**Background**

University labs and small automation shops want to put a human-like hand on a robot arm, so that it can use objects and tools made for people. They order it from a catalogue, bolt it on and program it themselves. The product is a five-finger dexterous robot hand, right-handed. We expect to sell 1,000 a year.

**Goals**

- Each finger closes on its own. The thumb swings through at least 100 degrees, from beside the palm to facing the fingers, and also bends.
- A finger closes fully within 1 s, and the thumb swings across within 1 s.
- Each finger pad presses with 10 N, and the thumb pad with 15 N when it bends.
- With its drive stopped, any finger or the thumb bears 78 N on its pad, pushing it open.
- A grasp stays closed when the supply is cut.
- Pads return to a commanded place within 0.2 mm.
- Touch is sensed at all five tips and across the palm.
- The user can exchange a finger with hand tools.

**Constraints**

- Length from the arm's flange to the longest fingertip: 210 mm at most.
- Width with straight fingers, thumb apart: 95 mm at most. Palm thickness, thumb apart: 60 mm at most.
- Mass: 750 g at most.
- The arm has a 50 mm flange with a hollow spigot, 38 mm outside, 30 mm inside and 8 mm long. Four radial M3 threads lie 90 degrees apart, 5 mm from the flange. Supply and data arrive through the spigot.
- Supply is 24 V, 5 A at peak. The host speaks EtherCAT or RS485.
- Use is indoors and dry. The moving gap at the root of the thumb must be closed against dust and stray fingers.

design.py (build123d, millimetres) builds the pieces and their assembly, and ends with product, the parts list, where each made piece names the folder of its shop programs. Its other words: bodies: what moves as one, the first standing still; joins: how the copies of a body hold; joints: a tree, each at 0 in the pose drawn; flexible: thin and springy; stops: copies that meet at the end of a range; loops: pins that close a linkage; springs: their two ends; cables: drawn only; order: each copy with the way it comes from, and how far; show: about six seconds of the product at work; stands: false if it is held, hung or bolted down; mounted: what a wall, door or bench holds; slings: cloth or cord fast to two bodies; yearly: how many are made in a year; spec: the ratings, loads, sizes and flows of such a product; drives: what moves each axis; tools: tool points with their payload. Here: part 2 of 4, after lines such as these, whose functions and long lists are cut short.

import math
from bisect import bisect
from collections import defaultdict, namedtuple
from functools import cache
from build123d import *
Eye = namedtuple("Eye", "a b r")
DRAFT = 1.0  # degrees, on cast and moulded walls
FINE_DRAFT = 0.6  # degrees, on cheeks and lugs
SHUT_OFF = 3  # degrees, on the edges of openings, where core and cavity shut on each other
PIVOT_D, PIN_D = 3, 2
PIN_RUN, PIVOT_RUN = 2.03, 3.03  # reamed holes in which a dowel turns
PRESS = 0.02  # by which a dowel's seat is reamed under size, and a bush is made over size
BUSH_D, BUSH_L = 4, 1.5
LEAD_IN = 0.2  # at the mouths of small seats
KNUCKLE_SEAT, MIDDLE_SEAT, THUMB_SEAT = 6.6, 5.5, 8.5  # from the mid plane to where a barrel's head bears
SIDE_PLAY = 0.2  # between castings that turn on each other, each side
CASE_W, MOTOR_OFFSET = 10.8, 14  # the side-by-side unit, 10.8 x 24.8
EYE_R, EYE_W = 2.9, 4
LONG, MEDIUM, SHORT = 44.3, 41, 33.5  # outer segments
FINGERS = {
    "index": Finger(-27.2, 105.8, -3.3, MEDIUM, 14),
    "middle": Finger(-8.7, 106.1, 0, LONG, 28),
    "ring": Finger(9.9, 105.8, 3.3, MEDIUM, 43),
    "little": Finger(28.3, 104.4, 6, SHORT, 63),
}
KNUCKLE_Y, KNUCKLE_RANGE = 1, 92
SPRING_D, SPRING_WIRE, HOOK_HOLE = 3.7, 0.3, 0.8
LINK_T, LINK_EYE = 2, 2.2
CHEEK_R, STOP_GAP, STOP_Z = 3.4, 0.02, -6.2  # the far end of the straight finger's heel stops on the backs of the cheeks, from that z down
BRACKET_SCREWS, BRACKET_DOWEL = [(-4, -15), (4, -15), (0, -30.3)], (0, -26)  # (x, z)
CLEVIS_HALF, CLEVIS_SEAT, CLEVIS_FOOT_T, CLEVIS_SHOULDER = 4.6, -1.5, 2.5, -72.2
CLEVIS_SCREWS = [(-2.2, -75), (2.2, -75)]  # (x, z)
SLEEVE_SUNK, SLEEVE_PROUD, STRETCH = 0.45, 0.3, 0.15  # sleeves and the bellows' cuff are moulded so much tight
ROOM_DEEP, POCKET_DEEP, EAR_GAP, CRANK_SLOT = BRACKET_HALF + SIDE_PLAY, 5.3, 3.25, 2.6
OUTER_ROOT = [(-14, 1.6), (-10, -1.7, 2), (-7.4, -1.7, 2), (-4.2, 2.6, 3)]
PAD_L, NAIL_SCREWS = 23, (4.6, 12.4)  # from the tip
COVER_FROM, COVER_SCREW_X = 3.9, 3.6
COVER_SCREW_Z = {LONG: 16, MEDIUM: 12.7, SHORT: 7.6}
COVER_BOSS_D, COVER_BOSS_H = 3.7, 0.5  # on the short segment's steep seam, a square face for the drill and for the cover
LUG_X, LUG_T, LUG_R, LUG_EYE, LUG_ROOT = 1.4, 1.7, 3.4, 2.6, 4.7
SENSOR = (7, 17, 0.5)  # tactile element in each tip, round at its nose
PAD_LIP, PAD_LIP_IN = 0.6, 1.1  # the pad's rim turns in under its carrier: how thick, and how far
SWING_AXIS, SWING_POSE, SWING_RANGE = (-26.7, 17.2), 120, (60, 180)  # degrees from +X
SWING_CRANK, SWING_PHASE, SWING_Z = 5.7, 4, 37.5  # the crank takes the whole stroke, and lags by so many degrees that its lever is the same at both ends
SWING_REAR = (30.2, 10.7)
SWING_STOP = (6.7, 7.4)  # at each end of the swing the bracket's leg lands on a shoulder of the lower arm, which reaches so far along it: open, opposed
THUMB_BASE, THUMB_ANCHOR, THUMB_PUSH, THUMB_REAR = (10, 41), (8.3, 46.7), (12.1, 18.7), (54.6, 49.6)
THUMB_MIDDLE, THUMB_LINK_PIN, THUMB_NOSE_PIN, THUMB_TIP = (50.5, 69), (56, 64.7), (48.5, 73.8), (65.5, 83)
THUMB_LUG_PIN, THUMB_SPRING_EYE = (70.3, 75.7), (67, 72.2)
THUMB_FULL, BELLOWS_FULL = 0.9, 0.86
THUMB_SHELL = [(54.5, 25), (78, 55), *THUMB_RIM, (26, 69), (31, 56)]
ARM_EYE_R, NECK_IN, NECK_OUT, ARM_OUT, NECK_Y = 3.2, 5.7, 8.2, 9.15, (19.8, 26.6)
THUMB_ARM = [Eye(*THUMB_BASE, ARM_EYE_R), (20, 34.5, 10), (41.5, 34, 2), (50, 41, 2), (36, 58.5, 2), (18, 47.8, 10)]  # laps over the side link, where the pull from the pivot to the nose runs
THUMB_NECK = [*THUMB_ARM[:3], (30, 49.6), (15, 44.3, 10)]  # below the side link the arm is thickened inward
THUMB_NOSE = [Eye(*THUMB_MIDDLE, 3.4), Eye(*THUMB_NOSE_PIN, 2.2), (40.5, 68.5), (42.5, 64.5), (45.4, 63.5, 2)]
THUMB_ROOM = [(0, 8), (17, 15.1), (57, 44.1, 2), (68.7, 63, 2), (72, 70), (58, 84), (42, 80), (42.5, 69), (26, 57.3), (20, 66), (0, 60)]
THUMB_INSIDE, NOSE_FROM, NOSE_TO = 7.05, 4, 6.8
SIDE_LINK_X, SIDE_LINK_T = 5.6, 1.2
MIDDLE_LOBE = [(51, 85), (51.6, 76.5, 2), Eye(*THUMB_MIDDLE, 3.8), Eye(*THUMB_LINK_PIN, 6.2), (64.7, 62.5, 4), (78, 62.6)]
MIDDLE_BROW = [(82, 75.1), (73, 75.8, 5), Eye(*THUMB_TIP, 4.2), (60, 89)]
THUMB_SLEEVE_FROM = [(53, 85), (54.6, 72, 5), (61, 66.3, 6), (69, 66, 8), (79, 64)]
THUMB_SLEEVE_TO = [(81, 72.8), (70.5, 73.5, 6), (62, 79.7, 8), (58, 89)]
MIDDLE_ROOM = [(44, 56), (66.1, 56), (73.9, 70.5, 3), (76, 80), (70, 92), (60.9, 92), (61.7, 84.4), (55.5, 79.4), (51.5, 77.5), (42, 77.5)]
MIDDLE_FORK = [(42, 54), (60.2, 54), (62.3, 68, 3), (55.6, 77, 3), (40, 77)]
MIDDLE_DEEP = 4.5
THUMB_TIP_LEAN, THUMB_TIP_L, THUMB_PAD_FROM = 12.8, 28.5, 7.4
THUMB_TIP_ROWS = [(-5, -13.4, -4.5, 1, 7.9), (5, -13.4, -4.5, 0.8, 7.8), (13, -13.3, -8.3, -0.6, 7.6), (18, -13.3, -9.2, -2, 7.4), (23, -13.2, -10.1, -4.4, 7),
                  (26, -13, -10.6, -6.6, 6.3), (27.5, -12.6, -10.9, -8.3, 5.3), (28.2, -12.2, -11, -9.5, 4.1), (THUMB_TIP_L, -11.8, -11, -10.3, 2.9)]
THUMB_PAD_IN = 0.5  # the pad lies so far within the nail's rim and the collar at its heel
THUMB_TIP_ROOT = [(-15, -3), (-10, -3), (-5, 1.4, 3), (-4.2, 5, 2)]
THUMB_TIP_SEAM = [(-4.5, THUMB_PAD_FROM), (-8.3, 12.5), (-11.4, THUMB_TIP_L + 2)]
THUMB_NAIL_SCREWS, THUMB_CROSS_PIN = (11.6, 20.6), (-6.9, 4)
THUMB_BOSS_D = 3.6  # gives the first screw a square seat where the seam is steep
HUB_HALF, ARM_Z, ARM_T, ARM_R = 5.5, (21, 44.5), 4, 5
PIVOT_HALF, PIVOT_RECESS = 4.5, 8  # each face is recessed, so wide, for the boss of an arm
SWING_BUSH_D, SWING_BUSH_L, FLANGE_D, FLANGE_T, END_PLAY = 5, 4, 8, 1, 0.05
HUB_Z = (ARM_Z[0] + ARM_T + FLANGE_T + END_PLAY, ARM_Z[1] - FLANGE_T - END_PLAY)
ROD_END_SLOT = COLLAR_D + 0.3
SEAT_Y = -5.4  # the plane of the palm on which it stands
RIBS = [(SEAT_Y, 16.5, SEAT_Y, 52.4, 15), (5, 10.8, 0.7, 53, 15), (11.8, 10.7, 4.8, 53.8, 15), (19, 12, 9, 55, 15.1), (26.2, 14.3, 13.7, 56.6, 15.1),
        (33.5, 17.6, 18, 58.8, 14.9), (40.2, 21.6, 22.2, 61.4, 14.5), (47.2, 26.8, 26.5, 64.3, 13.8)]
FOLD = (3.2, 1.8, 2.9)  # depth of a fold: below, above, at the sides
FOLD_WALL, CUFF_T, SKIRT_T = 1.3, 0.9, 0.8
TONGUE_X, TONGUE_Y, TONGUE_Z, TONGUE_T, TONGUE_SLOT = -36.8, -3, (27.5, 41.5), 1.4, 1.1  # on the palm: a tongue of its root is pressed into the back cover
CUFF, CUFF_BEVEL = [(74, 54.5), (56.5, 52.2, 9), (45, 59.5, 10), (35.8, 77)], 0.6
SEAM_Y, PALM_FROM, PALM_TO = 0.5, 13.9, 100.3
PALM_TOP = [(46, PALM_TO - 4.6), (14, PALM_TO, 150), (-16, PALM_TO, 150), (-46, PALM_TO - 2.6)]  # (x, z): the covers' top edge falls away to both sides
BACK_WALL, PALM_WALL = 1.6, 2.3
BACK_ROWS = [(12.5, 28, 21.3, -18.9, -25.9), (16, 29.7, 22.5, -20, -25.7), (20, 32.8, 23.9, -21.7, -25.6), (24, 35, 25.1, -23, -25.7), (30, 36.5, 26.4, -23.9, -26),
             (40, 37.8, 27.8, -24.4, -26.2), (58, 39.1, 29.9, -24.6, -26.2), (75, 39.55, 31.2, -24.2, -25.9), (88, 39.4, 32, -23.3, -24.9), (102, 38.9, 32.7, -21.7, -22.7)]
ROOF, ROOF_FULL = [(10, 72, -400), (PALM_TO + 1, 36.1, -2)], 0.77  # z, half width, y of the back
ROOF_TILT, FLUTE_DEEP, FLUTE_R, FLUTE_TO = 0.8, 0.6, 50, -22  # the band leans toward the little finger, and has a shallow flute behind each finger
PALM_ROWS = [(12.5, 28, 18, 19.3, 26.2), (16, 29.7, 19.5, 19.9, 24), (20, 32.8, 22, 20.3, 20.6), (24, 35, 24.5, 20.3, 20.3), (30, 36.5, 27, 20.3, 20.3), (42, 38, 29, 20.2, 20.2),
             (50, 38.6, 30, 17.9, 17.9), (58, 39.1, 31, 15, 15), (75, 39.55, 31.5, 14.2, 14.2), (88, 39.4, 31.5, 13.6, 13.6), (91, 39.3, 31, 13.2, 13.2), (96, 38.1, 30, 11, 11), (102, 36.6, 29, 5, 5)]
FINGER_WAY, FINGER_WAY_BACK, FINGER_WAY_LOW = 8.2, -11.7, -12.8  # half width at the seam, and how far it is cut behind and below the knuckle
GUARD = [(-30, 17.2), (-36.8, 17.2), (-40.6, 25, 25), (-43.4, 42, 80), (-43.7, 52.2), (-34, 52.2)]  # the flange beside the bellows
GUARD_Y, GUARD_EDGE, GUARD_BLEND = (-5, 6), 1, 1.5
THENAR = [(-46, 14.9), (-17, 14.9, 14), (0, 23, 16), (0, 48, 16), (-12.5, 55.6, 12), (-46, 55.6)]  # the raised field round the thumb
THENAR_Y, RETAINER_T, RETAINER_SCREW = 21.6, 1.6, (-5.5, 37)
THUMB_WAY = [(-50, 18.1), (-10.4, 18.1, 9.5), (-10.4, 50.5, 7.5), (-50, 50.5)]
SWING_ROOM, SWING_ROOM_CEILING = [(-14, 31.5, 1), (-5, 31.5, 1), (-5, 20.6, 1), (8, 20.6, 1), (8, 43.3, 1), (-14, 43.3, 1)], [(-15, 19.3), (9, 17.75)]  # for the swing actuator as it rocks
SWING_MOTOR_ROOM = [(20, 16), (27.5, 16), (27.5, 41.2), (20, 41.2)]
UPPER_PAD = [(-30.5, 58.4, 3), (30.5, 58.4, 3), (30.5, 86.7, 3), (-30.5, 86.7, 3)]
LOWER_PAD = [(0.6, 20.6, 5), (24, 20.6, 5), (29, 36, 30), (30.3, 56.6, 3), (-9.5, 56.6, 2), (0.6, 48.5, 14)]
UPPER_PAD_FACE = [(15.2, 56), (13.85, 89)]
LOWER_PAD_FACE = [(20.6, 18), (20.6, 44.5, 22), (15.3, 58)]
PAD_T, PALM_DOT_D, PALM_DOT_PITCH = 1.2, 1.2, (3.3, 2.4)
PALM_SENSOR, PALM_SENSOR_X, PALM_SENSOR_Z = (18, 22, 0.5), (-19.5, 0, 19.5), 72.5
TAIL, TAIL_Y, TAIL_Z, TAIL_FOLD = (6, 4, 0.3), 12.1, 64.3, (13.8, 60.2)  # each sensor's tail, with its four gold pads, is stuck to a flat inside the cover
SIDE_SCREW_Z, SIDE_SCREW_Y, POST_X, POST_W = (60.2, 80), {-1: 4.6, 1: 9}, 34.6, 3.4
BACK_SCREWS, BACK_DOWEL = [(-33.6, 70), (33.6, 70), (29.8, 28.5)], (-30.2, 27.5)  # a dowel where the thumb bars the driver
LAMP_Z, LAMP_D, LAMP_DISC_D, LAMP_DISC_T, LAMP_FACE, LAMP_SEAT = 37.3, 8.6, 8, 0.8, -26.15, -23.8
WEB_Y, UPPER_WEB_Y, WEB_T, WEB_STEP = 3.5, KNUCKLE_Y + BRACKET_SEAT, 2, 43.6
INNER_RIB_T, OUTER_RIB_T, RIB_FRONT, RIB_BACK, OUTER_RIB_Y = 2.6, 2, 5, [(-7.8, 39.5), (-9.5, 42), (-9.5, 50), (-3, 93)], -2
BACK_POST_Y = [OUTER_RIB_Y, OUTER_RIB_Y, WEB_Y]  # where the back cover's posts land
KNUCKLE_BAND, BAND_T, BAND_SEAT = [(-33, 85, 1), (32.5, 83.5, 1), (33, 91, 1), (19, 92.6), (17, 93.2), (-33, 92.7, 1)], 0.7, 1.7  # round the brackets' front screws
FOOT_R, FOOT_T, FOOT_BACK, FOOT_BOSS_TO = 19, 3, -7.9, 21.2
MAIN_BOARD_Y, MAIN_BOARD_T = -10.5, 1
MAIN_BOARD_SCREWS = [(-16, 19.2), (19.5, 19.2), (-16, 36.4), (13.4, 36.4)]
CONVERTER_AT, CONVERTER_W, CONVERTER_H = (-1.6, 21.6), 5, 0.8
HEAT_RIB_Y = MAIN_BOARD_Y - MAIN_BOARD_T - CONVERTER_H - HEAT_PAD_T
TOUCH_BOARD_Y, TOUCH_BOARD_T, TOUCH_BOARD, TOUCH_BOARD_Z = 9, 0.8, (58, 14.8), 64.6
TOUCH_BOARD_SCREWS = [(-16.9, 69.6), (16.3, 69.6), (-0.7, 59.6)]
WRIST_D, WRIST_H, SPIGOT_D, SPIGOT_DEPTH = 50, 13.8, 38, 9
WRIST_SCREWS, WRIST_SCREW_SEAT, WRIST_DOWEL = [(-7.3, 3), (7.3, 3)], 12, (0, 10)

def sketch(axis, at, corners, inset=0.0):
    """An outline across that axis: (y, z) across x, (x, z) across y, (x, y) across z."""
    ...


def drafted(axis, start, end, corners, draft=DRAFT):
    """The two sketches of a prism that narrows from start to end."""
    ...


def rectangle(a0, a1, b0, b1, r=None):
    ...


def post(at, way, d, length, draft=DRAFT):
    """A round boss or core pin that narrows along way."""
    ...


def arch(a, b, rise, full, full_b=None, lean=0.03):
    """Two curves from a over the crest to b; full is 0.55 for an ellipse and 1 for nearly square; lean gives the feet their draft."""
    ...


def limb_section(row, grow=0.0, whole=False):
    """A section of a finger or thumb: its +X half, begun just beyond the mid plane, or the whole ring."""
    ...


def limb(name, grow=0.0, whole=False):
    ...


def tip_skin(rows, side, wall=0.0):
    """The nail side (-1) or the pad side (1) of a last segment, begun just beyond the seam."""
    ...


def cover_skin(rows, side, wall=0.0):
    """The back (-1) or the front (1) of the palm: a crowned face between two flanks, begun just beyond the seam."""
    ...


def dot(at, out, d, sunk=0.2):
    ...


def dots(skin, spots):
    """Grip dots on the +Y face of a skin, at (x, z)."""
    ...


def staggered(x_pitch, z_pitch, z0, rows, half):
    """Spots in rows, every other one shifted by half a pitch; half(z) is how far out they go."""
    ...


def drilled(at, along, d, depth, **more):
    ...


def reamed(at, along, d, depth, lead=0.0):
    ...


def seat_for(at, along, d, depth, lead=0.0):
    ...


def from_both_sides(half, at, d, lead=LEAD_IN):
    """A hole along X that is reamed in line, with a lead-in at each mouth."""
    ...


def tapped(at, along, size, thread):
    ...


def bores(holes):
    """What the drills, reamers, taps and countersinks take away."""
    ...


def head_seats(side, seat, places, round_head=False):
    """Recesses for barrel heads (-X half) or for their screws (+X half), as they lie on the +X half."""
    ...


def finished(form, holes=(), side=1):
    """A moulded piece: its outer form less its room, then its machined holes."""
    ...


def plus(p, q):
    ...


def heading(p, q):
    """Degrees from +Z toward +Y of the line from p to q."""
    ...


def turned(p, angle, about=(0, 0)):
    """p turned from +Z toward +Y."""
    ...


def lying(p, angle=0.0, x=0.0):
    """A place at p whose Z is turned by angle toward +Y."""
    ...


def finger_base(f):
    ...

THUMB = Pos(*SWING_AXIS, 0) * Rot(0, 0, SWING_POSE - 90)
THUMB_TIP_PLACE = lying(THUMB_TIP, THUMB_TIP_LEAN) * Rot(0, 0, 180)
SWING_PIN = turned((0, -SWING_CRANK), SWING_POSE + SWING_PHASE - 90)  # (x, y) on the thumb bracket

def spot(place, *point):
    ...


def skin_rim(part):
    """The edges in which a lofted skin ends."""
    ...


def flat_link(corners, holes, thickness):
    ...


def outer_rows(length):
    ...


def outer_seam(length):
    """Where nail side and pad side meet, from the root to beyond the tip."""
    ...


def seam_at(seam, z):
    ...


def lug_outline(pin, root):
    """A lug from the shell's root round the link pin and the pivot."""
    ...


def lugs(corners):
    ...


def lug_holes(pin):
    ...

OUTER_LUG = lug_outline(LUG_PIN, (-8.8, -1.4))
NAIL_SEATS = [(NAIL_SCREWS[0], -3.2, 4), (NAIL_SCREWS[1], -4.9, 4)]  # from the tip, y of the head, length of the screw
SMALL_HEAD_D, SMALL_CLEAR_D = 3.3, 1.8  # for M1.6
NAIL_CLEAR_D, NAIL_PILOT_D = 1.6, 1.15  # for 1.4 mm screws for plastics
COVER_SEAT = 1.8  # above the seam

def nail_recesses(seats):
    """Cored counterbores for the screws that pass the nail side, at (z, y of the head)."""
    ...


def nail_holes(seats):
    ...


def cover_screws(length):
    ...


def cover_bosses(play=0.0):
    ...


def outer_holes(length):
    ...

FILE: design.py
@cache
def outer_shell_form(length):
    """The nail side of an outer segment, with the two lugs of the middle joint."""
    rows, second = outer_rows(length), length - NAIL_SCREWS[1]
    with BuildPart() as outer:
        add(tip_skin(rows, -1))
        extrude(sketch("x", 0, OUTER_ROOT + outer_seam(length) + [(-14, length + 2)]), 9, both=True, mode=Mode.INTERSECT)
        add(lugs(OUTER_LUG))
        if length == SHORT:
            add(cover_bosses())
            add([post((x, y + COVER_BOSS_H, z), (0, 1, 0), COVER_BOSS_D, 1, -DRAFT) for x, y, z in cover_screws(SHORT)], mode=Mode.SUBTRACT)
        add(nail_recesses([(length - t, y) for t, y, _ in NAIL_SEATS]), mode=Mode.SUBTRACT)
    with BuildPart() as room:
        add(tip_skin(rows[:-4], -1, 1.6))
        loft(drafted("y", 2, -12, rectangle(-5.25, 5.25, LUG_ROOT + 0.3, second - 2.8, 1.2)), ruled=True, mode=Mode.INTERSECT)
        add([post((x, -13, z), (0, 1, 0), 4.6, 16) for x, _, z in cover_screws(length)], mode=Mode.SUBTRACT)
        if length == SHORT:  # its bosses run into the root's wall
            for side in (-1, 1):
                loft(drafted("y", -13, 3, rectangle(side * 1.5, side * 7, LUG_ROOT - 1, COVER_SCREW_Z[SHORT])), ruled=True, mode=Mode.SUBTRACT)
    return outer.part, room.part


def make_outer_shell(length):
    return finished(outer_shell_form(length), outer_holes(length))


@cache
def inner_cover_form(length):
    """Closes the palm side of an outer segment between the joint and the pad."""
    rows, end = outer_rows(length), length - PAD_L - 0.1
    with BuildPart() as outer:
        add(tip_skin(rows, 1))
        extrude(sketch("x", 0, [(OUTER_ROOT[-1][0], 0)] + outer_seam(length) + [(8, length + 2), (8, 0)]), 9, both=True, mode=Mode.INTERSECT)
        loft(drafted("y", -7, 4, rectangle(-9, 9, COVER_FROM - 0.05, end)), ruled=True, mode=Mode.INTERSECT)
        for x, y, z in cover_screws(length):
            add([post((x, y + COVER_SEAT, z), (0, 1, 0), SMALL_HEAD_D + 0.1, 8, -DRAFT), post((x, y - 0.8, z), (0, 1, 0), SMALL_CLEAR_D, 3, 0)], mode=Mode.SUBTRACT)
    with BuildPart() as room:
        add(tip_skin(rows[:-4], 1, 1.3))
        loft(drafted("y", -9, 4, rectangle(-5.5, 5.5, LUG_ROOT + 0.9, end + 2, 0.8)), ruled=True, mode=Mode.INTERSECT)
        loft(drafted("y", -9, 4, rectangle(-9, 9, 0, end + 0.7), SHUT_OFF), ruled=True, mode=Mode.INTERSECT)
        z = COVER_SCREW_Z[length]
        for side in (-1, 1):
            loft(drafted("y", 4, -10, [(side, z - 2.9, 1), (side * 8, z - 2.9), (side * 8, z + 2.9), (side, z + 2.9, 1)]), ruled=True, mode=Mode.SUBTRACT)
        over_lugs = LUG_X + LUG_T + 0.3
        with BuildPart():
            extrude(sketch("x", 0, [(-5, 2), (1.8, 2), (-2.2, LUG_ROOT + 0.25), (-5, LUG_ROOT + 0.25)]), 5, both=True)
            extrude(sketch("x", 0, [(-5, 4), (-1.4, 4), (-3, LUG_ROOT + 1.2), (-5, LUG_ROOT + 1.2)]), 1.2 if length == SHORT else 5, both=True)  # the sensor's tail
            loft(drafted("y", -5, 2, rectangle(-over_lugs, over_lugs, COVER_FROM - 0.6, 9), SHUT_OFF), ruled=True, mode=Mode.INTERSECT)
        if length == SHORT:
            add(cover_bosses(0.1))
    return outer.part, room.part


def make_inner_cover(length):
    return finished(inner_cover_form(length))


# The carrier and its pad are the same on all fingers: drawn on the long one, with the origin on its middle joint
Tip = namedtuple("Tip", "rows seam start end face core screws sensor_from")
FINGER_TIP = Tip(outer_rows(LONG), outer_seam(LONG), LONG - PAD_L, LONG, ((-1.6, LONG - PAD_L), (1.4, LONG - 6)),
                 [(-5.7, LONG - PAD_L - 2), (5.7, LONG - PAD_L - 2), (5.2, LONG - 1.7, 4.4), (-5.2, LONG - 1.7, 4.4)], [(LONG - t, y, n) for t, y, n in NAIL_SEATS], 3.8)


def sensor_place(tip):
    """The sensor's face; it is stuck on the carrier's flat top, and reaches its nose."""
    return lying(tip.face[0], heading(*tip.face)) * Pos(0, 0, tip.sensor_from + SENSOR[1] / 2)


def carrier_core(tip, below):
    """What the pad lies round, with a rebate along the seam in which the nail screws trap the pad's lip"""
    seam = [p[:2] for p in tip.seam]
    with BuildPart() as core:
        loft(drafted("y", below, below + 13, tip.core, 5), ruled=True)
        with Locations(sensor_place(tip) * Pos(0, -SENSOR[2], 0)):
            Box(30, 30, 60, align=(Align.CENTER, Align.MIN, Align.CENTER), mode=Mode.SUBTRACT)
        with BuildPart(mode=Mode.SUBTRACT):
            extrude(sketch("x", 0, [(y + PAD_LIP, z) for y, z in seam] + [(-20, seam[-1][1]), (-20, seam[0][1])]), 9, both=True)
            extrude(sketch("y", below - 1, tip.core, PAD_LIP_IN), 14, (0, 1, 0), mode=Mode.SUBTRACT)
    return core.part


def above(seam, start):
    return [(seam_at(seam, start), start)] + [p for p in seam if p[1] > start + 0.01] + [(8, seam[-1][1]), (8, start)]


def sensor_outline(play=0.0):
    w, h = SENSOR[0] / 2 + play, SENSOR[1] / 2 + play
    return [(-w, -h), (w, -h), (w, h, w - 0.3), (-w, h, w - 0.3)]


def pilot_holes(tip):
    return [post((0, y, z), (0, 1, 0), NAIL_PILOT_D, n + 3, 0) for z, y, n in tip.screws]


@cache
def pad_carrier_form():
    tip = FINGER_TIP
    with BuildPart() as carrier:
        add(carrier_core(tip, -7))
        extrude(sketch("x", 0, above(tip.seam, tip.start)), 9, both=True, mode=Mode.INTERSECT)
        extrude(sketch("y", -4, rectangle(-1.5, 1.5, tip.start - 1, tip.start + tip.sensor_from + 0.2)), 4, (0, 1, 0), mode=Mode.SUBTRACT)  # the sensor's tail
    with BuildPart() as room:
        loft(drafted("y", -8, -3.2, rectangle(-3.8, 3.8, tip.start - 1, tip.start + 7.5, 1), SHUT_OFF), ruled=True)
        add(pilot_holes(tip))
    return carrier.part, room.part


def make_pad_carrier():
    return finished(pad_carrier_form())


def pad_form(tip, below, spots):
    skin = tip_skin(tip.rows, 1)
    with BuildPart() as pad:
        add(skin)
        extrude(sketch("x", 0, above(tip.seam, tip.start)), 9, both=True, mode=Mode.INTERSECT)
        add(dots(skin, spots))
    with BuildPart() as room:
        add(carrier_core(tip, below))
        add(sensor_place(tip) * Solid.extrude(sketch("y", 0, sensor_outline(0.1)), (0, -SENSOR[2] - 0.1, 0)))
    return pad.part, room.part


def oval(middle, half_long, half_wide):
    return lambda z: half_wide * max(1 - abs((z - middle) / half_long) ** 4, 0) ** 0.5


@cache
def finger_pad_form():
    return pad_form(FINGER_TIP, -7, staggered(3.2, 1.5, LONG - 20.5, 13, oval(LONG - 11.5, 10.6, 5.2)))


def make_finger_pad():
    return finished(finger_pad_form())


# ---------------------------------------------------------------- thumb
def thumb_bracket_outline():
    low, high, slot = *HUB_Z, ROD_END_SLOT / 2
    clear = ARM_R + 0.5
    return [(-7.8, SWING_Z - slot - 3.4, 0.5), (-4.5, SWING_Z - slot - 3.4, 1.6), (-4.5, low, 1), (clear, low, 1.5),
            (clear, 19.5, 3), Eye(*THUMB_PUSH, 3), (11, 27, 4), (11, 33, 4), Eye(*THUMB_BASE, 3.8), Eye(*THUMB_ANCHOR, 2.4), (clear, high, 1.5), (-7.8, high, 0.5),
            (-7.8, SWING_Z + slot), (3.6, SWING_Z + slot, 1.6), (3.6, SWING_Z - slot, 1.6), (-7.8, SWING_Z - slot)]


PUSH_SLOT_TO = 26  # the rod end's slot, from below
THUMB_BRACKET_HOLES = [*from_both_sides(PIVOT_HALF, THUMB_BASE, BUSH_D, 0.3), *from_both_sides(HUB_HALF, THUMB_ANCHOR, PIN_RUN), *from_both_sides(HUB_HALF, THUMB_PUSH, PIN_D - PRESS)]
# The journals' bore runs right through, so that a drift takes them out
THUMB_BRACKET_AXIAL = [seat_for((0, 0, HUB_Z[0]), (0, 0, 1), PIVOT_D, HUB_Z[1] - HUB_Z[0] + 1, 0.3), drilled((0, 0, HUB_Z[1]), (0, 0, -1), PIVOT_D - 0.1, 0.6, countersink=PIVOT_D + 0.6),
                       seat_for((*SWING_PIN, HUB_Z[1]), (0, 0, -1), PIN_D, 10.6, LEAD_IN)]


def make_thumb_bracket():
    """Swings between the skeleton's arms, and carries the thumb's base pivot"""
    with BuildPart() as bracket:
        extrude(sketch("x", 0, thumb_bracket_outline()), HUB_HALF, both=True)
        extrude(sketch("z", PUSH_SLOT_TO, rectangle(-ROD_END_SLOT / 2, ROD_END_SLOT / 2, 4, 20, 1.6)), 15, (0, 0, -1), mode=Mode.SUBTRACT)
        for side in (-1, 1):
            recess = [Eye(*THUMB_BASE, PIVOT_RECESS / 2), Eye(*plus(THUMB_BASE, (PIVOT_RECESS, 0)), PIVOT_RECESS / 2)]
            extrude(sketch("x", side * PIVOT_HALF, recess), HUB_HALF, (side, 0, 0), mode=Mode.SUBTRACT)
        add(bores(THUMB_BRACKET_HOLES + THUMB_BRACKET_AXIAL), mode=Mode.SUBTRACT)
    return bracket.part


THUMB_SHELL_HOLES = [reamed((PIVOT_HALF + SIDE_PLAY, *THUMB_BASE), (1, 0, 0), PIVOT_D, 3.5, 0.1), reamed((EYE_W / 2 + SIDE_PLAY, *THUMB_REAR), (1, 0, 0), PIVOT_D, 7, 0.3),
                     *[reamed((NOSE_TO, *at), (-1, 0, 0), d, 3.6, LEAD_IN) for at, d in ((THUMB_MIDDLE, BUSH_D), (THUMB_NOSE_PIN, PIN_RUN))]]

@cache
def thumb_shell_form(side):
    """Half of the thumb's base segment, lying on +X: an arm to the base pivot, a shell round the actuator and a nose."""
    boss = post((PIVOT_HALF + SIDE_PLAY, *THUMB_BASE), (1, 0, 0), 2 * ARM_EYE_R - 0.2, 2, 0)
    with BuildPart() as outer:
        add(limb("thumb"))
        loft(drafted("x", 0, 12, THUMB_SHELL), ruled=True, mode=Mode.INTERSECT)
        with BuildPart():
            extrude(sketch("x", NECK_IN, THUMB_ARM), ARM_OUT, (1, 0, 0))
            extrude(sketch("z", 20, [(0, 0), (NECK_OUT, 0), (NECK_OUT, NECK_Y[0], 8), (ARM_OUT, NECK_Y[1], 8), (ARM_OUT, 60), (0, 60)]), 50, (0, 0, 1), mode=Mode.INTERSECT)
        add(boss)
        extrude(sketch("x", NOSE_FROM, THUMB_NOSE), NOSE_TO - NOSE_FROM, (1, 0, 0))
        add(head_seats(side, KNUCKLE_SEAT, [THUMB_BASE]) + head_seats(side, THUMB_SEAT, [THUMB_REAR]), mode=Mode.SUBTRACT)
    with BuildPart() as room:
        loft(drafted("x", -1, THUMB_INSIDE, THUMB_ROOM, SHUT_OFF), ruled=True)
        with BuildPart(mode=Mode.SUBTRACT):
            loft(drafted("x", THUMB_INSIDE, NECK_IN, THUMB_NECK, SHUT_OFF), ruled=True)
            extrude(sketch("z", 20, [(NECK_IN, 0), (NECK_IN, NECK_Y[0] + 0.5, 8), (THUMB_INSIDE + 0.2, NECK_Y[1]), (ARM_OUT, NECK_Y[1]), (ARM_OUT, 0)]), 50, (0, 0, 1), mode=Mode.INTERSECT)
        add(boss, mode=Mode.SUBTRACT)
        extrude(sketch("x", NOSE_FROM, THUMB_NOSE), 4, (1, 0, 0), mode=Mode.SUBTRACT)
        add(post((THUMB_INSIDE + 1, *THUMB_REAR), (-1, 0, 0), 6.2, THUMB_INSIDE + 1 - SIDE_PLAY - EYE_W / 2), mode=Mode.SUBTRACT)
    return outer.part, room.part


def make_thumb_shell_screw_side():
    return finished(thumb_shell_form(1), THUMB_SHELL_HOLES)


def make_thumb_shell_head_side():
    return finished(thumb_shell_form(-1), THUMB_SHELL_HOLES, -1)


THUMB_MIDDLE_HOLES = [*[reamed((THUMB_INSIDE, *p), (1, 0, 0), PIVOT_D, 2) for p in (THUMB_MIDDLE, THUMB_LINK_PIN)], reamed((EAR_GAP, *THUMB_TIP), (1, 0, 0), PIVOT_D, 4, 0.3)]


@cache
def thumb_middle_form(side):
    """Half of the thumb's middle segment, lying on +X: a lobe over the nose, the sleeve's recess and an ear for the tip."""
    # Parted on its mid plane, so that the die can core it
    with BuildPart() as outer:
        add(limb("thumb"))
        loft(drafted("x", 0, 12, MIDDLE_LOBE + THUMB_SLEEVE_FROM[::-1]), ruled=True, mode=Mode.INTERSECT)
        with BuildPart():
            add(limb("thumb"))
            loft(drafted("x", 0, 12, MIDDLE_BROW + THUMB_SLEEVE_TO[::-1]), ruled=True, mode=Mode.INTERSECT)
        with BuildPart():
            add(limb("thumb", -SLEEVE_SUNK))
            extrude(sketch("x", 0, THUMB_SLEEVE_FROM + THUMB_SLEEVE_TO, -0.4), 12, (1, 0, 0), mode=Mode.INTERSECT)
        add(head_seats(side, THUMB_SEAT, [THUMB_MIDDLE, THUMB_LINK_PIN]) + head_seats(side, KNUCKLE_SEAT, [THUMB_TIP]), mode=Mode.SUBTRACT)
    with BuildPart() as room:
        loft(drafted("x", -1, MIDDLE_DEEP, MIDDLE_ROOM, SHUT_OFF), ruled=True)
        add(post((EAR_GAP, *THUMB_TIP), (1, 0, 0), 9, 3, 0), mode=Mode.SUBTRACT)
        loft(drafted("x", -1, THUMB_INSIDE, MIDDLE_FORK, SHUT_OFF), ruled=True)
    return outer.part, room.part


def make_thumb_middle_screw_side():
    return finished(thumb_middle_form(1), THUMB_MIDDLE_HOLES)


def make_thumb_middle_head_side():
    return finished(thumb_middle_form(-1), THUMB_MIDDLE_HOLES, -1)


@cache
def thumb_sleeve_form():
    with BuildPart() as outer:
        add(limb("thumb", SLEEVE_PROUD, True))
        extrude(sketch("x", 0, THUMB_SLEEVE_FROM + THUMB_SLEEVE_TO, 0.05), 14, both=True, mode=Mode.INTERSECT)
        chamfer(skin_rim(outer.part), SLEEVE_PROUD + 0.05)
    return outer.part, limb("thumb", -SLEEVE_SUNK - STRETCH, True)


def make_thumb_sleeve():
    return finished(thumb_sleeve_form())


SIDE_LINK = ([Eye(*THUMB_ANCHOR, 2.3), (13, 46.2, 8), (52, 57.6, 10), Eye(*THUMB_LINK_PIN, 2.8), (50.6, 62.1, 6), (12, 49.6, 8)], [(THUMB_ANCHOR, PIN_D - PRESS), (THUMB_LINK_PIN, PIVOT_RUN)], SIDE_LINK_T)
TIP_LINK = ([Eye(*THUMB_NOSE_PIN, LINK_EYE), (52, 73.2, 6), (64, 74.4, 3), Eye(*THUMB_SPRING_EYE, 1.5), Eye(*THUMB_LUG_PIN, LINK_EYE), (65, 77.8, 6)],
            [(THUMB_NOSE_PIN, PIN_D - PRESS), (THUMB_LUG_PIN, PIN_D - PRESS), (THUMB_SPRING_EYE, HOOK_HOLE)], LINK_T)


def make_side_link():
    return flat_link(*SIDE_LINK)


def make_tip_link():
    return flat_link(*TIP_LINK)


TIP_LUG_PIN = tuple(spot(THUMB_TIP_PLACE.inverse(), 0, *THUMB_LUG_PIN)[1:])
THUMB_TIP_LUG = lug_outline(TIP_LUG_PIN, (-10.4, -2.9))
THUMB_SEAM = THUMB_TIP_ROOT[-1:] + THUMB_TIP_SEAM
THUMB_END = Tip([(*row, half - THUMB_PAD_IN) for *row, half in THUMB_TIP_ROWS], THUMB_SEAM, THUMB_PAD_FROM, THUMB_TIP_L, ((-1.4, THUMB_PAD_FROM), (-5.8, 21.5)),
                [(-6.3, THUMB_PAD_FROM - 2), (6.3, THUMB_PAD_FROM - 2), (5.4, 26.6, 4.4), (-5.4, 26.6, 4.4)], [(THUMB_NAIL_SCREWS[0], -9.4, 5), (THUMB_NAIL_SCREWS[1], -10.8, 4)], 2.5)
THUMB_TIP_HOLES = lug_holes(TIP_LUG_PIN) + [seat_for((8, *THUMB_CROSS_PIN), (-1, 0, 0), PIN_D, 17)] + nail_holes([s[:2] for s in THUMB_END.screws])


@cache
def thumb_tip_form():
    """The nail side of the thumb's tip, with its two lugs."""
    with BuildPart() as outer:
        add(tip_skin(THUMB_TIP_ROWS, -1))
        extrude(sketch("x", 0, THUMB_TIP_ROOT + THUMB_TIP_SEAM + [(-15, THUMB_TIP_L + 2)]), 9, both=True, mode=Mode.INTERSECT)
        add(lugs(THUMB_TIP_LUG))
        add(nail_recesses([s[:2] for s in THUMB_END.screws]), mode=Mode.SUBTRACT)
    with BuildPart() as room:
        loft(drafted("y", 0, -11, rectangle(-5.2, 5.2, LUG_ROOT + 1.3, 9, 1)), ruled=True)
        loft(drafted("y", 0, -11, rectangle(-LUG_X + 0.1, LUG_X - 0.1, -5, 7)), ruled=True)
        loft(drafted("y", 0, THUMB_TIP_SEAM[1][0], rectangle(-THUMB_BOSS_D / 2 - 0.25, THUMB_BOSS_D / 2 + 0.25, 8, THUMB_NAIL_SCREWS[0] + THUMB_BOSS_D / 2)), ruled=True)
    return outer.part, room.part


def make_thumb_tip():
    return finished(thumb_tip_form(), THUMB_TIP_HOLES)


@cache
def thumb_carrier_form():
    """The thumb pad's carrier, with a collar at its heel."""
    tip = THUMB_END
    with BuildPart() as carrier:
        add(carrier_core(tip, -11.5))
        extrude(sketch("x", 0, above(tip.seam, tip.start - 1)), 9, both=True, mode=Mode.INTERSECT)
        with BuildPart():
            add(tip_skin([(z, nail, seam, pad + THUMB_PAD_IN, half) for z, nail, seam, pad, half in THUMB_TIP_ROWS], 1))
            extrude(sketch("x", 0, [(seam_at(tip.seam, 5.2), 5.2), (seam_at(tip.seam, tip.start), tip.start), (4, tip.start - 0.1), (4, 5.35)]), 9, both=True, mode=Mode.INTERSECT)
        add(post((0, THUMB_TIP_SEAM[1][0], THUMB_NAIL_SCREWS[0]), (0, 1, 0), THUMB_BOSS_D, 3, -DRAFT))
    with BuildPart() as room:
        loft(drafted("y", -9, -3.4, rectangle(-3.8, 3.8, 4, 9.3, 1)), ruled=True)
        extrude(sketch("x", 0, [(-9, 5.6), (-4, 5.6), (-1.6, tip.start + 0.1), (-2.5, tip.start + 2.7), (-9, tip.start + 2.7)]), 1.5, both=True)  # the sensor's tail
        add(pilot_holes(tip))
    return carrier.part, room.part


def make_thumb_carrier():
    return finished(thumb_carrier_form())


@cache
def thumb_pad_form():
    return pad_form(THUMB_END, -11.5, staggered(3.4, 1.5, 10, 12, oval(18, 9.8, 5.6)))


def make_thumb_pad():
    return finished(thumb_pad_form())


def bellows_rows(wall):
    """Root, then fold and crest in turn."""
    def between(p, q, t, sunk):
        y0, z0, y1, z1, half = (a + (b - a) * t for a, b in zip(p, q))
        up = Vector(y1 - y0, z1 - z0).normalized()
        low, high, side = (d * sunk + wall for d in FOLD)
        return (y0 + up.X * low, z0 + up.Y * low, y1 - up.X * high, z1 - up.Y * high, half - side, BELLOWS_FULL)

    rows = [between(RIBS[0], RIBS[1], -0.05 * bool(wall), 0)]
    for p, q in zip(RIBS, RIBS[1:]):
        rows += [between(p, q, 0.13, 0), between(p, q, 0.55, 1 if p is not RIBS[0] else 0.4), between(p, q, 0.89, 0)]
    return rows + [between(*RIBS[-2:], 1.13, 0), between(*RIBS[-2:], 1.55, 0.85)]


def folds(wall):
    return Solid.make_loft([limb_section(r, 0, True) for r in bellows_rows(wall)], True)


def thenar_layer(low, high):
    """Corners (x, y) of a layer over the thumb's seat and the flat field beside it."""
    def knee(lift, y):
        tilt = math.radians(SWING_POSE - 90)
        return (SWING_AXIS[0] + ((y - SWING_AXIS[1]) * math.cos(tilt) - SEAT_Y - lift) / math.sin(tilt), y)

    return [knee(low[0], -4), knee(low[0], low[1]), (10, low[1]), (10, high[1]), knee(high[0], high[1]), knee(high[0], -4)]


@cache
def bellows_form(wall=FOLD_WALL):
    """Seven ribs between a skirt on the palm and a cuff on the thumb's base segment."""
    with BuildPart() as outer:
        add(limb("thumb", CUFF_T, True))
        extrude(sketch("x", 0, [(47.5, 24.5), (70, 30), *CUFF, (24.5, 68)]), 14, both=True, mode=Mode.INTERSECT)
        chamfer([edge for edge in skin_rim(outer.part) if edge.center().Z > CUFF[1][1] and edge.center().Y > CUFF[-1][0]], CUFF_BEVEL)
        add(folds(0))
        extrude(sketch("y", SEAT_Y, [(-2, 15.2), (17.6, 15.2, 11), (17.6, 54, 7), (-2, 54)]), SKIRT_T, (0, 1, 0))
        left, right = TONGUE_X - TONGUE_T / 2, TONGUE_X + TONGUE_T / 2
        tongue = [(TONGUE_X, TONGUE_Y), (right, TONGUE_Y + 1), (right, 4.4), (right + 0.9, 6.3), (left, 7.6), (left, TONGUE_Y + 1)]
        extrude(THUMB.inverse() * sketch("z", TONGUE_Z[0], tongue), TONGUE_Z[1] - TONGUE_Z[0], (0, 0, 1))
    with BuildPart() as room:
        add(limb("thumb", -STRETCH, True))
        extrude(sketch("x", 0, [(49, 26.5), (90, 50), (60, 95), (26, 69)]), 14, both=True, mode=Mode.INTERSECT)
        add(folds(wall))
    return outer.part, room.part


def make_bellows():
    return finished(bellows_form())


# ---------------------------------------------------------------- palm
def palm_height(side, wall=0.0):
    """What lies between the covers' ends, which lean away from the seam; with a wall it begins beyond the seam."""
    corners = [(-46, PALM_FROM + wall), (46, PALM_FROM + wall), *[(x, z - wall, *r) for x, z, *r in PALM_TOP]]
    ends = drafted("y", SEAM_Y - side * 0.75 * bool(wall), SEAM_Y + side * 30, corners, DRAFT if wall else FINE_DRAFT)
    return Solid.make_loft([end.outer_wire() for end in ends], True)


def roof(wall=0.0):
    """The sloping band above the back's crease."""
    wires = []
    for z, half, back in ROOF:
        a, b = Vector(-half + wall, 3 + wall, z - wall), Vector(half - wall, 3 + wall, z - wall)
        wires.append(Wire(arch(a, b, Vector(0, back - 3, 0), ROOF_FULL) + [Edge.make_line(b, a)]))
    return Solid.make_loft(wires, True).rotate(Axis((-28, 0, PALM_TO), (0, 1, 0)), ROOF_TILT)


def flute(f):
    """The dip in that band behind a finger, which runs out toward the crease."""
    ends = [max(roof().find_intersection_points(Axis((f.x, y, 0), (0, 0, 1))), key=lambda hit: hit[0].Z)[0] + Vector(0, 0, FLUTE_R - deep)
            for y, deep in ((KNUCKLE_Y + FINGER_WAY_BACK, FLUTE_DEEP), (FLUTE_TO, 0))]
    along = (ends[1] - ends[0]).normalized()
    return post(ends[0] - along * 5, along, 2 * FLUTE_R, 32, 0).translate((0, 0, FLUTE_R * (1 / math.hypot(along.X, along.Y) - 1)))


def wrist_way(side):
    """Half of the opening round the skeleton's foot, which widens toward the seam"""
    r, start, low = FOOT_R + 1, SEAM_Y - side, PALM_FROM - 1.5
    half = (r - side * start * math.sin(math.radians(SHUT_OFF))) / math.cos(math.radians(SHUT_OFF))
    with BuildPart() as opening:
        extrude(sketch("z", low, [(-half, start), (half, start), Eye(0, 0, r)][::side]), 5, (0, 0, 1))
        loft(drafted("y", start - side, side * (r + 1), rectangle(-30, 30, low, low + 10), SHUT_OFF), ruled=True, mode=Mode.INTERSECT)
    return opening.part


def back_finger_way():
    """The back cover's notch for a finger, from its knuckle."""
    half = FINGER_WAY + FINGER_WAY_BACK * math.tan(math.radians(SHUT_OFF))
    with BuildPart() as notch:
        extrude(sketch("z", -10.5, [(-FINGER_WAY, 0), (-half, FINGER_WAY_BACK, 5.5), (half, FINGER_WAY_BACK, 5.5), (FINGER_WAY, 0)]), 10, (0, 0, 1))
        loft(drafted("y", 1, FINGER_WAY_BACK - 1, rectangle(-12, 12, -14, -1.5), SHUT_OFF), ruled=True, mode=Mode.INTERSECT)
    return notch.part


BACK_POSTS = [(x, y, z) for (x, z), y in zip([*BACK_SCREWS, BACK_DOWEL], [*BACK_POST_Y, WEB_Y])]
BACK_HOLES = [tapped(at, (0, -1, 0), 2, 5) for at in BACK_POSTS[:-1]] + [seat_for((BACK_DOWEL[0], WEB_Y, BACK_DOWEL[1]), (0, -1, 0), PIN_D, 4.6, 0.2)]


@cache
def back_cover_form():
    """Crowned facet, sloping flanks, a scalloped top and the guard beside the bellows."""
    with BuildPart() as outer:
        add(cover_skin(BACK_ROWS, -1))
        add(palm_height(-1), mode=Mode.INTERSECT)
        add(roof(), mode=Mode.INTERSECT)
        for f in FINGERS.values():
            add(flute(f), mode=Mode.SUBTRACT)
        with BuildPart() as guard:
            for end in GUARD_Y:
                loft(drafted("y", SEAM_Y, end, GUARD, 2), ruled=True)
            extrude(sketch("x", -28, rectangle(GUARD_Y[0] + 0.1, GUARD_Y[1] - 0.1, 17.4, 52, 4.5)), 20, (-1, 0, 0), mode=Mode.INTERSECT)
            fillet(Shell(guard.faces().filter_by(lambda face: face.normal_at().X < -0.6)).edges().filter_by(lambda edge: abs(edge.center().Y - SEAM_Y) > 5), GUARD_EDGE)
            loft(drafted("y", SEAM_Y, 8, [(-20, 10), (-20, 56), (-41.9, 56), (-41.7, 42, 80), (-38.9, 25.4, 24), (-31.5, 10)], -DRAFT), ruled=True, mode=Mode.SUBTRACT)
        flank = outer.faces().filter_by_position(Axis.X, GUARD[-2][0], GUARD[0][0]).sort_by(SortBy.AREA)[-1]
        fillet(flank.edges().filter_by_position(Axis.Y, GUARD_Y[0], SEAM_Y - 0.1), GUARD_BLEND)
        add([post((x, SEAM_Y - 1, z), (0, 1, 0), 4.2, y - SEAM_Y + 1) for x, y, z in BACK_POSTS if y > SEAM_Y])
        add(post((0, LAMP_SEAT + 0.2, LAMP_Z), (0, -1, 0), LAMP_D + 0.1, 4, -DRAFT), mode=Mode.SUBTRACT)
    with BuildPart() as room:
        add(cover_skin(BACK_ROWS, -1, BACK_WALL))
        add(roof(BACK_WALL + FLUTE_DEEP / 2), mode=Mode.INTERSECT)
        add(palm_height(-1, BACK_WALL), mode=Mode.INTERSECT)
        loft(drafted("y", SEAM_Y + 0.5, GUARD_Y[0] + BACK_WALL, [(-28, 21), (-36.7, 21, 1), (-38.9, 25.4, 8), (-41.7, 42, 60), (-41.8, 48.4, 1), (-28, 48.4)]), ruled=True)
        add(wrist_way(-1))
        add([finger_base(f) * back_finger_way() for f in FINGERS.values()])
        add([post(at, (0, -1, 0), 4.1, 28, -DRAFT) for at in BACK_POSTS], mode=Mode.SUBTRACT)
        add(post((0, LAMP_SEAT, LAMP_Z), (0, -1, 0), LAMP_D + 4, 2.2, 0), mode=Mode.SUBTRACT)
        loft(drafted("y", SEAM_Y + 2, -20, rectangle(-45, TONGUE_X + 2, TONGUE_Z[0] - 1.8, TONGUE_Z[1] + 1.8, 1), -DRAFT), ruled=True, mode=Mode.SUBTRACT)
        x, z = CONVERTER_AT
        rib = rectangle(x - CONVERTER_W / 2, x + CONVERTER_W / 2, z - CONVERTER_W / 2, z + CONVERTER_W / 2, 1)
        loft(drafted("y", HEAT_RIB_Y, -27, rib, -DRAFT), ruled=True, mode=Mode.SUBTRACT)
        slot = rectangle(TONGUE_X - TONGUE_SLOT / 2 - 0.05, TONGUE_X + TONGUE_SLOT / 2 + 0.05, TONGUE_Z[0] - 0.6, TONGUE_Z[1] + 0.6, 0.4)
        loft(drafted("y", SEAM_Y + 0.5, TONGUE_Y - 0.4, slot), ruled=True)
    return outer.part, room.part


def make_back_cover():
    return finished(back_cover_form(), BACK_HOLES)


def pad_layer(face, low, high):
    """Corners (y, z) of what lies between two depths under a pad's face."""
    return [(y - low, z, *r) for y, z, *r in face] + [(y - high, z, *r) for y, z, *r in face[::-1]]


def pad_slab(corners, face, low, high, play=0.0):
    with BuildPart() as slab:
        extrude(sketch("y", 5, corners, -play), 25, (0, 1, 0))
        extrude(sketch("x", 0, pad_layer(face, low, high)), 40, both=True, mode=Mode.INTERSECT)
    return slab.part


def post_face(y):
    """x of the faces on which the palm cover's side screws clamp."""
    return POST_X - (y - SEAM_Y) * math.tan(math.radians(FINE_DRAFT))


SIDE_SCREWS = [(side, SIDE_SCREW_Y[side], z) for side in (-1, 1) for z in SIDE_SCREW_Z]
SIDE_SCREW_SEAT, SIDE_HOLE = 36.3, (3.5, 2.2)  # the counterbore's diameter, and how deep the hole goes under it
RETAINER_HOLE = tapped((RETAINER_SCREW[0], THENAR_Y, RETAINER_SCREW[1]), (0, -1, 0), 2, 4.6)
PALM_HOLES = [RETAINER_HOLE, *[drilled((side * 40, y, z), (-side, 0, 0), d, 40 - SIDE_SCREW_SEAT + deeper, angle=180)
                               for side, y, z in SIDE_SCREWS for d, deeper in ((SIDE_HOLE[0], 0), (SMALL_CLEAR_D, SIDE_HOLE[1]))]]


def palm_sensor_place(x):
    (y0, z0), (y1, z1) = UPPER_PAD_FACE
    return lying((y0 + (y1 - y0) * (PALM_SENSOR_Z - z0) / (z1 - z0) - PAD_T, PALM_SENSOR_Z), heading(*UPPER_PAD_FACE), x) * Pos(0, PALM_SENSOR[2], 0)

@cache
def palm_cover_form():
    """The palm, with beds for its two pads, notches for the fingers and the thumb's seat."""
    with BuildPart() as outer:
        add(cover_skin(PALM_ROWS, 1))
        add(palm_height(1), mode=Mode.INTERSECT)
        loft(drafted("y", SEAM_Y + 0.4, 25, [(-27.5, 15.2, 3), *THENAR[1:-1], (-37.5, THENAR[-1][1], 2), (-35.5, 28, 20)]), ruled=True)
        with BuildPart(mode=Mode.SUBTRACT):
            extrude(sketch("z", 5, thenar_layer((0, THENAR_Y), (20, 40))), 52, (0, 0, 1))
            loft(drafted("y", 0, 40, THENAR[:1] + [(-46, 5), (-17, 5)] + [(-17, 14.7)] + THENAR[2:], -DRAFT), ruled=True, mode=Mode.INTERSECT)
        add([pad_slab(UPPER_PAD, UPPER_PAD_FACE, PAD_T, -2, 0.1), pad_slab(LOWER_PAD, LOWER_PAD_FACE, PAD_T, -2, 0.1)], mode=Mode.SUBTRACT)
    with BuildPart() as room:
        add(cover_skin(PALM_ROWS, 1, PALM_WALL))
        add(palm_height(1, BACK_WALL), mode=Mode.INTERSECT)
        with BuildPart(mode=Mode.SUBTRACT):
            extrude(sketch("z", 5, thenar_layer((-1.5, THENAR_Y - 2), (20, 40))), 52, (0, 0, 1))
            loft(drafted("y", 0, 40, rectangle(-46, -9, 4, 56.8), -DRAFT), ruled=True, mode=Mode.INTERSECT)
        add(wrist_way(1))
        loft(drafted("y", SEAM_Y - 1, 24, THUMB_WAY, SHUT_OFF), ruled=True)
        for f in FINGERS.values():
            ends = drafted("y", -1.5, 16, rectangle(-FINGER_WAY - 0.2, FINGER_WAY + 0.2, FINGER_WAY_LOW, 4, 3.3), SHUT_OFF)
            loft([finger_base(f) * end for end in ends], ruled=True)
        for side, y, z in SIDE_SCREWS:
            loft(drafted("y", SEAM_Y - 1.5, y + 2.4, rectangle(side * (POST_X - 5), side * (POST_X + 1), z - 2.9, z + 2.9)), ruled=True)
            loft(drafted("y", SEAM_Y - 2, 15, rectangle(side * post_face(SEAM_Y - 2), side * 42, z - 2.9, z + 2.9), -FINE_DRAFT), ruled=True, mode=Mode.SUBTRACT)
        with BuildPart():
            loft(drafted("y", 15, 20, SWING_ROOM), ruled=True)
            extrude(sketch("z", 15, [*SWING_ROOM_CEILING, *[(x, 14) for x, _ in SWING_ROOM_CEILING[::-1]]]), 30, (0, 0, 1), mode=Mode.INTERSECT)
        with BuildPart():  # for the rear end of the swing actuator's motor
            loft(drafted("y", 5, 18, SWING_MOTOR_ROOM), ruled=True)
            motor = (SWING_REAR[1], SWING_Z - MOTOR_OFFSET)
            extrude(sketch("x", 0, [(0, motor[1] - 6.3), Eye(*motor, CASE_W / 2 + 0.5), (0, motor[1] + 6.3)]), 30, (1, 0, 0), mode=Mode.INTERSECT)
        for x in PALM_SENSOR_X:  # a flat for each sensor's tail, and the slot that it passes
            w, h = TAIL[0] / 2 + 0.5, TAIL[1] / 2 + 0.4
            loft(drafted("y", TAIL_Y, TAIL_Y + 1.5, rectangle(x - w, x + w, TAIL_Z - h, TAIL_Z + h, 0.6), -10), ruled=True, mode=Mode.SUBTRACT)
            extrude(sketch("y", 11, rectangle(x - w, x + w, 59.4, 61.3, 0.6)), 3.5, (0, 1, 0))
    return outer.part, room.part


def make_palm_cover():
    return finished(palm_cover_form(), PALM_HOLES)


def palm_pad_form(corners, face, pockets=()):
    field = sketch("y", 0, corners, PALM_DOT_D / 2 + 0.5)
    z0 = min(c[1] for c in corners) + 1.3
    spots = [(x, z) for x, z in staggered(*PALM_DOT_PITCH, z0, 16, lambda z: 31) if field.is_inside((x, 0, z))]
    skin = pad_slab(corners, face, PAD_T, 0)
    with BuildPart() as pad:
        add(skin)
        heights = {z: max(hit[0].Y for hit in skin.find_intersection_points(Axis((x, 0, z), (0, 1, 0)))) for x, z in dict((z, (x, z)) for x, z in spots).values()}
        add([dot(Vector(x, heights[z], z), Vector(0, 1, 0), PALM_DOT_D, 0.45) for x, z in spots])
        if pockets:
            add(list(pockets), mode=Mode.SUBTRACT)
    return pad.part, None


@cache
def upper_pad_form():
    w, h, t = PALM_SENSOR
    return palm_pad_form(UPPER_PAD, UPPER_PAD_FACE, [palm_sensor_place(x) * Pos(-w / 2 - 0.1, -t - 0.5, -h / 2 - 1.7) * Solid.make_box(w + 0.2, t + 0.5, h + 1.8) for x in PALM_SENSOR_X])


def make_upper_pad():
    return finished(upper_pad_form())


@cache
def lower_pad_form():
    return palm_pad_form(LOWER_PAD, LOWER_PAD_FACE)


def make_lower_pad():
    return finished(lower_pad_form())


RETAINER_LAYER = thenar_layer((SKIRT_T - 0.1, THENAR_Y), (SKIRT_T + 1.2, THENAR_Y + RETAINER_T))


@cache
def retainer_form():
    """Traps the bellows' skirt on the palm, and stands back from the thumb by the depth of the folds."""
    with BuildPart() as plate:
        extrude(sketch("z", 10, RETAINER_LAYER), 50, (0, 0, 1))
        extrude(sketch("y", 0, [(-11.5, 17.4), (0, 23, 11), *THENAR[3:5], (-19, THENAR[-1][1]), (-19, 52.7), (-10.3, 52.2, 5), (-10.3, 22)], 0.2), 30, (0, 1, 0), mode=Mode.INTERSECT)
        add(bores([drilled((RETAINER_SCREW[0], THENAR_Y + RETAINER_T, RETAINER_SCREW[1]), (0, -1, 0), 2.2, 2.5, countersink=4.6)]), mode=Mode.SUBTRACT)
    return plate.part, None


def make_retainer():
    return finished(retainer_form())


GUIDE_L, GUIDE_STEM, GUIDE_FLANGE_D = LAMP_SEAT - LAMP_FACE - LAMP_DISC_T, MAIN_BOARD_Y - LAMP_SEAT - 2.6, 11.2


@cache
def light_guide_form():
    """Origin on the flange's seat; Z points into the hand."""
    half = [(0, -GUIDE_L), (LAMP_D / 2 - 0.05, -GUIDE_L), (LAMP_D / 2, 0), (GUIDE_FLANGE_D / 2, 0), (GUIDE_FLANGE_D / 2, 1), (1.7, 1, 0.6), (1.4, GUIDE_STEM), (0, GUIDE_STEM)]
    with BuildPart() as guide:
        revolve(sketch("y", 0, half), Axis.Z)  # flange and stem
    return guide.part, None


def make_light_guide():
    return finished(light_guide_form())


def make_lamp_disc():
    with BuildPart() as disc:
        with BuildSketch():
            Circle(LAMP_DISC_D / 2)
        extrude(amount=LAMP_DISC_T)
    return disc.part


def on_skeleton(spots):
    """(x, z) in the palm of these spots of every finger."""
    return [spot(finger_base(f), x, 0, z)[::2] for f in FINGERS.values() for x, z in spots]


WEB_FRONT, UPPER_WEB_FRONT, BAR_Y = WEB_Y + WEB_T, UPPER_WEB_Y + WEB_T, KNUCKLE_Y + CLEVIS_SEAT
CLEVIS_T, CLEVIS_GAP = 2.6, EYE_W / 2 + SIDE_PLAY / 2
BACK_SCREW_Y = [UPPER_WEB_Y, UPPER_WEB_Y, WEB_FRONT]  # where their heads bear
SKELETON_HOLES = [
    *[drilled((x, UPPER_WEB_Y + BAND_SEAT, z), (0, -1, 0), 2.2, 3) for x, z in on_skeleton(BRACKET_SCREWS[:2])],
    *[drilled((x, UPPER_WEB_FRONT, z), (0, -1, 0), 2.2, 3) for x, z in on_skeleton(BRACKET_SCREWS[2:])],
    *[seat_for((x, UPPER_WEB_FRONT, z), (0, -1, 0), PIN_D, 3, LEAD_IN) for x, z in on_skeleton([BRACKET_DOWEL])],
    *[tapped((x, BAR_Y, z), (0, 1, 0), 2, 6.8) for x, z in on_skeleton(CLEVIS_SCREWS)],
    *[drilled((x, y, z), (0, -1, 0), 2.2, y - back + 1) for (x, z), y, back in zip(BACK_SCREWS, BACK_SCREW_Y, BACK_POST_Y)],
    reamed((BACK_DOWEL[0], WEB_Y, BACK_DOWEL[1]), (0, 1, 0), PIN_RUN, 3, LEAD_IN),
    *[tapped((x, TOUCH_BOARD_Y, z), (0, -1, 0), 1.6, 3.8) for x, z in TOUCH_BOARD_SCREWS],
    *[tapped((x, MAIN_BOARD_Y, z), (0, 1, 0), 2, 4.8) for x, z in MAIN_BOARD_SCREWS],
    *[tapped((side * post_face(y), y, z), (-side, 0, 0), 1.6, 4.2) for side, y, z in SIDE_SCREWS],
    *[tapped((x, y, WRIST_H), (0, 0, 1), 3, 8.4) for x, y in WRIST_SCREWS],
    seat_for((*WRIST_DOWEL, WRIST_H), (0, 0, 1), PIN_D, FOOT_T + 1, 0.3),
    reamed((*SWING_AXIS, ARM_Z[0]), (0, 0, 1), SWING_BUSH_D, ARM_Z[1] + ARM_T - ARM_Z[0] + 1),
    seat_for((*SWING_REAR, SWING_Z - CLEVIS_GAP - CLEVIS_T), (0, 0, 1), PIVOT_D, 2 * (CLEVIS_GAP + CLEVIS_T) + 1, LEAD_IN),
]
FOOT_STOCK = 0.6  # machined off the foot
SKELETON_PARTING = [(WEB_Y, 0), (WEB_Y, WEB_STEP - 0.2), (UPPER_WEB_Y, WEB_STEP + 0.1), (UPPER_WEB_Y, 100)]


def standing(plan, z0, z1, reach, stock=(0, 0), root=WEB_Y):
    """A lug with the outline plan (x, y) between two heights, with draft away from the web's back."""
    with BuildPart() as lug:
        extrude(sketch("z", z0 - 2, plan), z1 - z0 + 4, (0, 0, 1))
        with BuildPart(mode=Mode.INTERSECT):
            for end in reach:
                loft(drafted("y", root, end, rectangle(-45, 45, z0 - stock[0], z1 + stock[1]), FINE_DRAFT), ruled=True)
    return lug.part


def rib(ends, thickness, back, front=RIB_FRONT):
    """A rib behind both webs, which bridges the step between them; back: (y, z) along its free edge."""
    with BuildPart() as blade:
        loft(drafted("y", UPPER_WEB_Y, -10, [Eye(*end, thickness / 2) for end in ends]), ruled=True)
        extrude(sketch("x", 0, [*SKELETON_PARTING, (back[-1][0], 100), *back[::-1], (back[0][0], 0)]), 40, both=True, mode=Mode.INTERSECT)
        loft(drafted("y", WEB_Y, front, [Eye(*end, thickness / 2 - 0.1) for end in ends]), ruled=True)
    return blade.part


def swing_stops():
    """Plan (x, y) of the lower arm's two shoulders."""
    def beside_leg(swing, side, along):
        return plus(SWING_AXIS, turned((side * (HUB_HALF + STOP_GAP), along), 90 - swing))

    (opposed, spread), (open_reach, opposed_reach) = SWING_RANGE, SWING_STOP
    left, right = beside_leg(spread, -1, open_reach), beside_leg(opposed, 1, opposed_reach)
    return [(left[0] - 0.2, WEB_Y), (right[0] + 3.2, WEB_Y), (right[0] + 1, right[1] - 0.3, 0.8), right, (*beside_leg(opposed, 1, 3.6), 0.8), SWING_AXIS, beside_leg(spread, -1, 3.6), left]
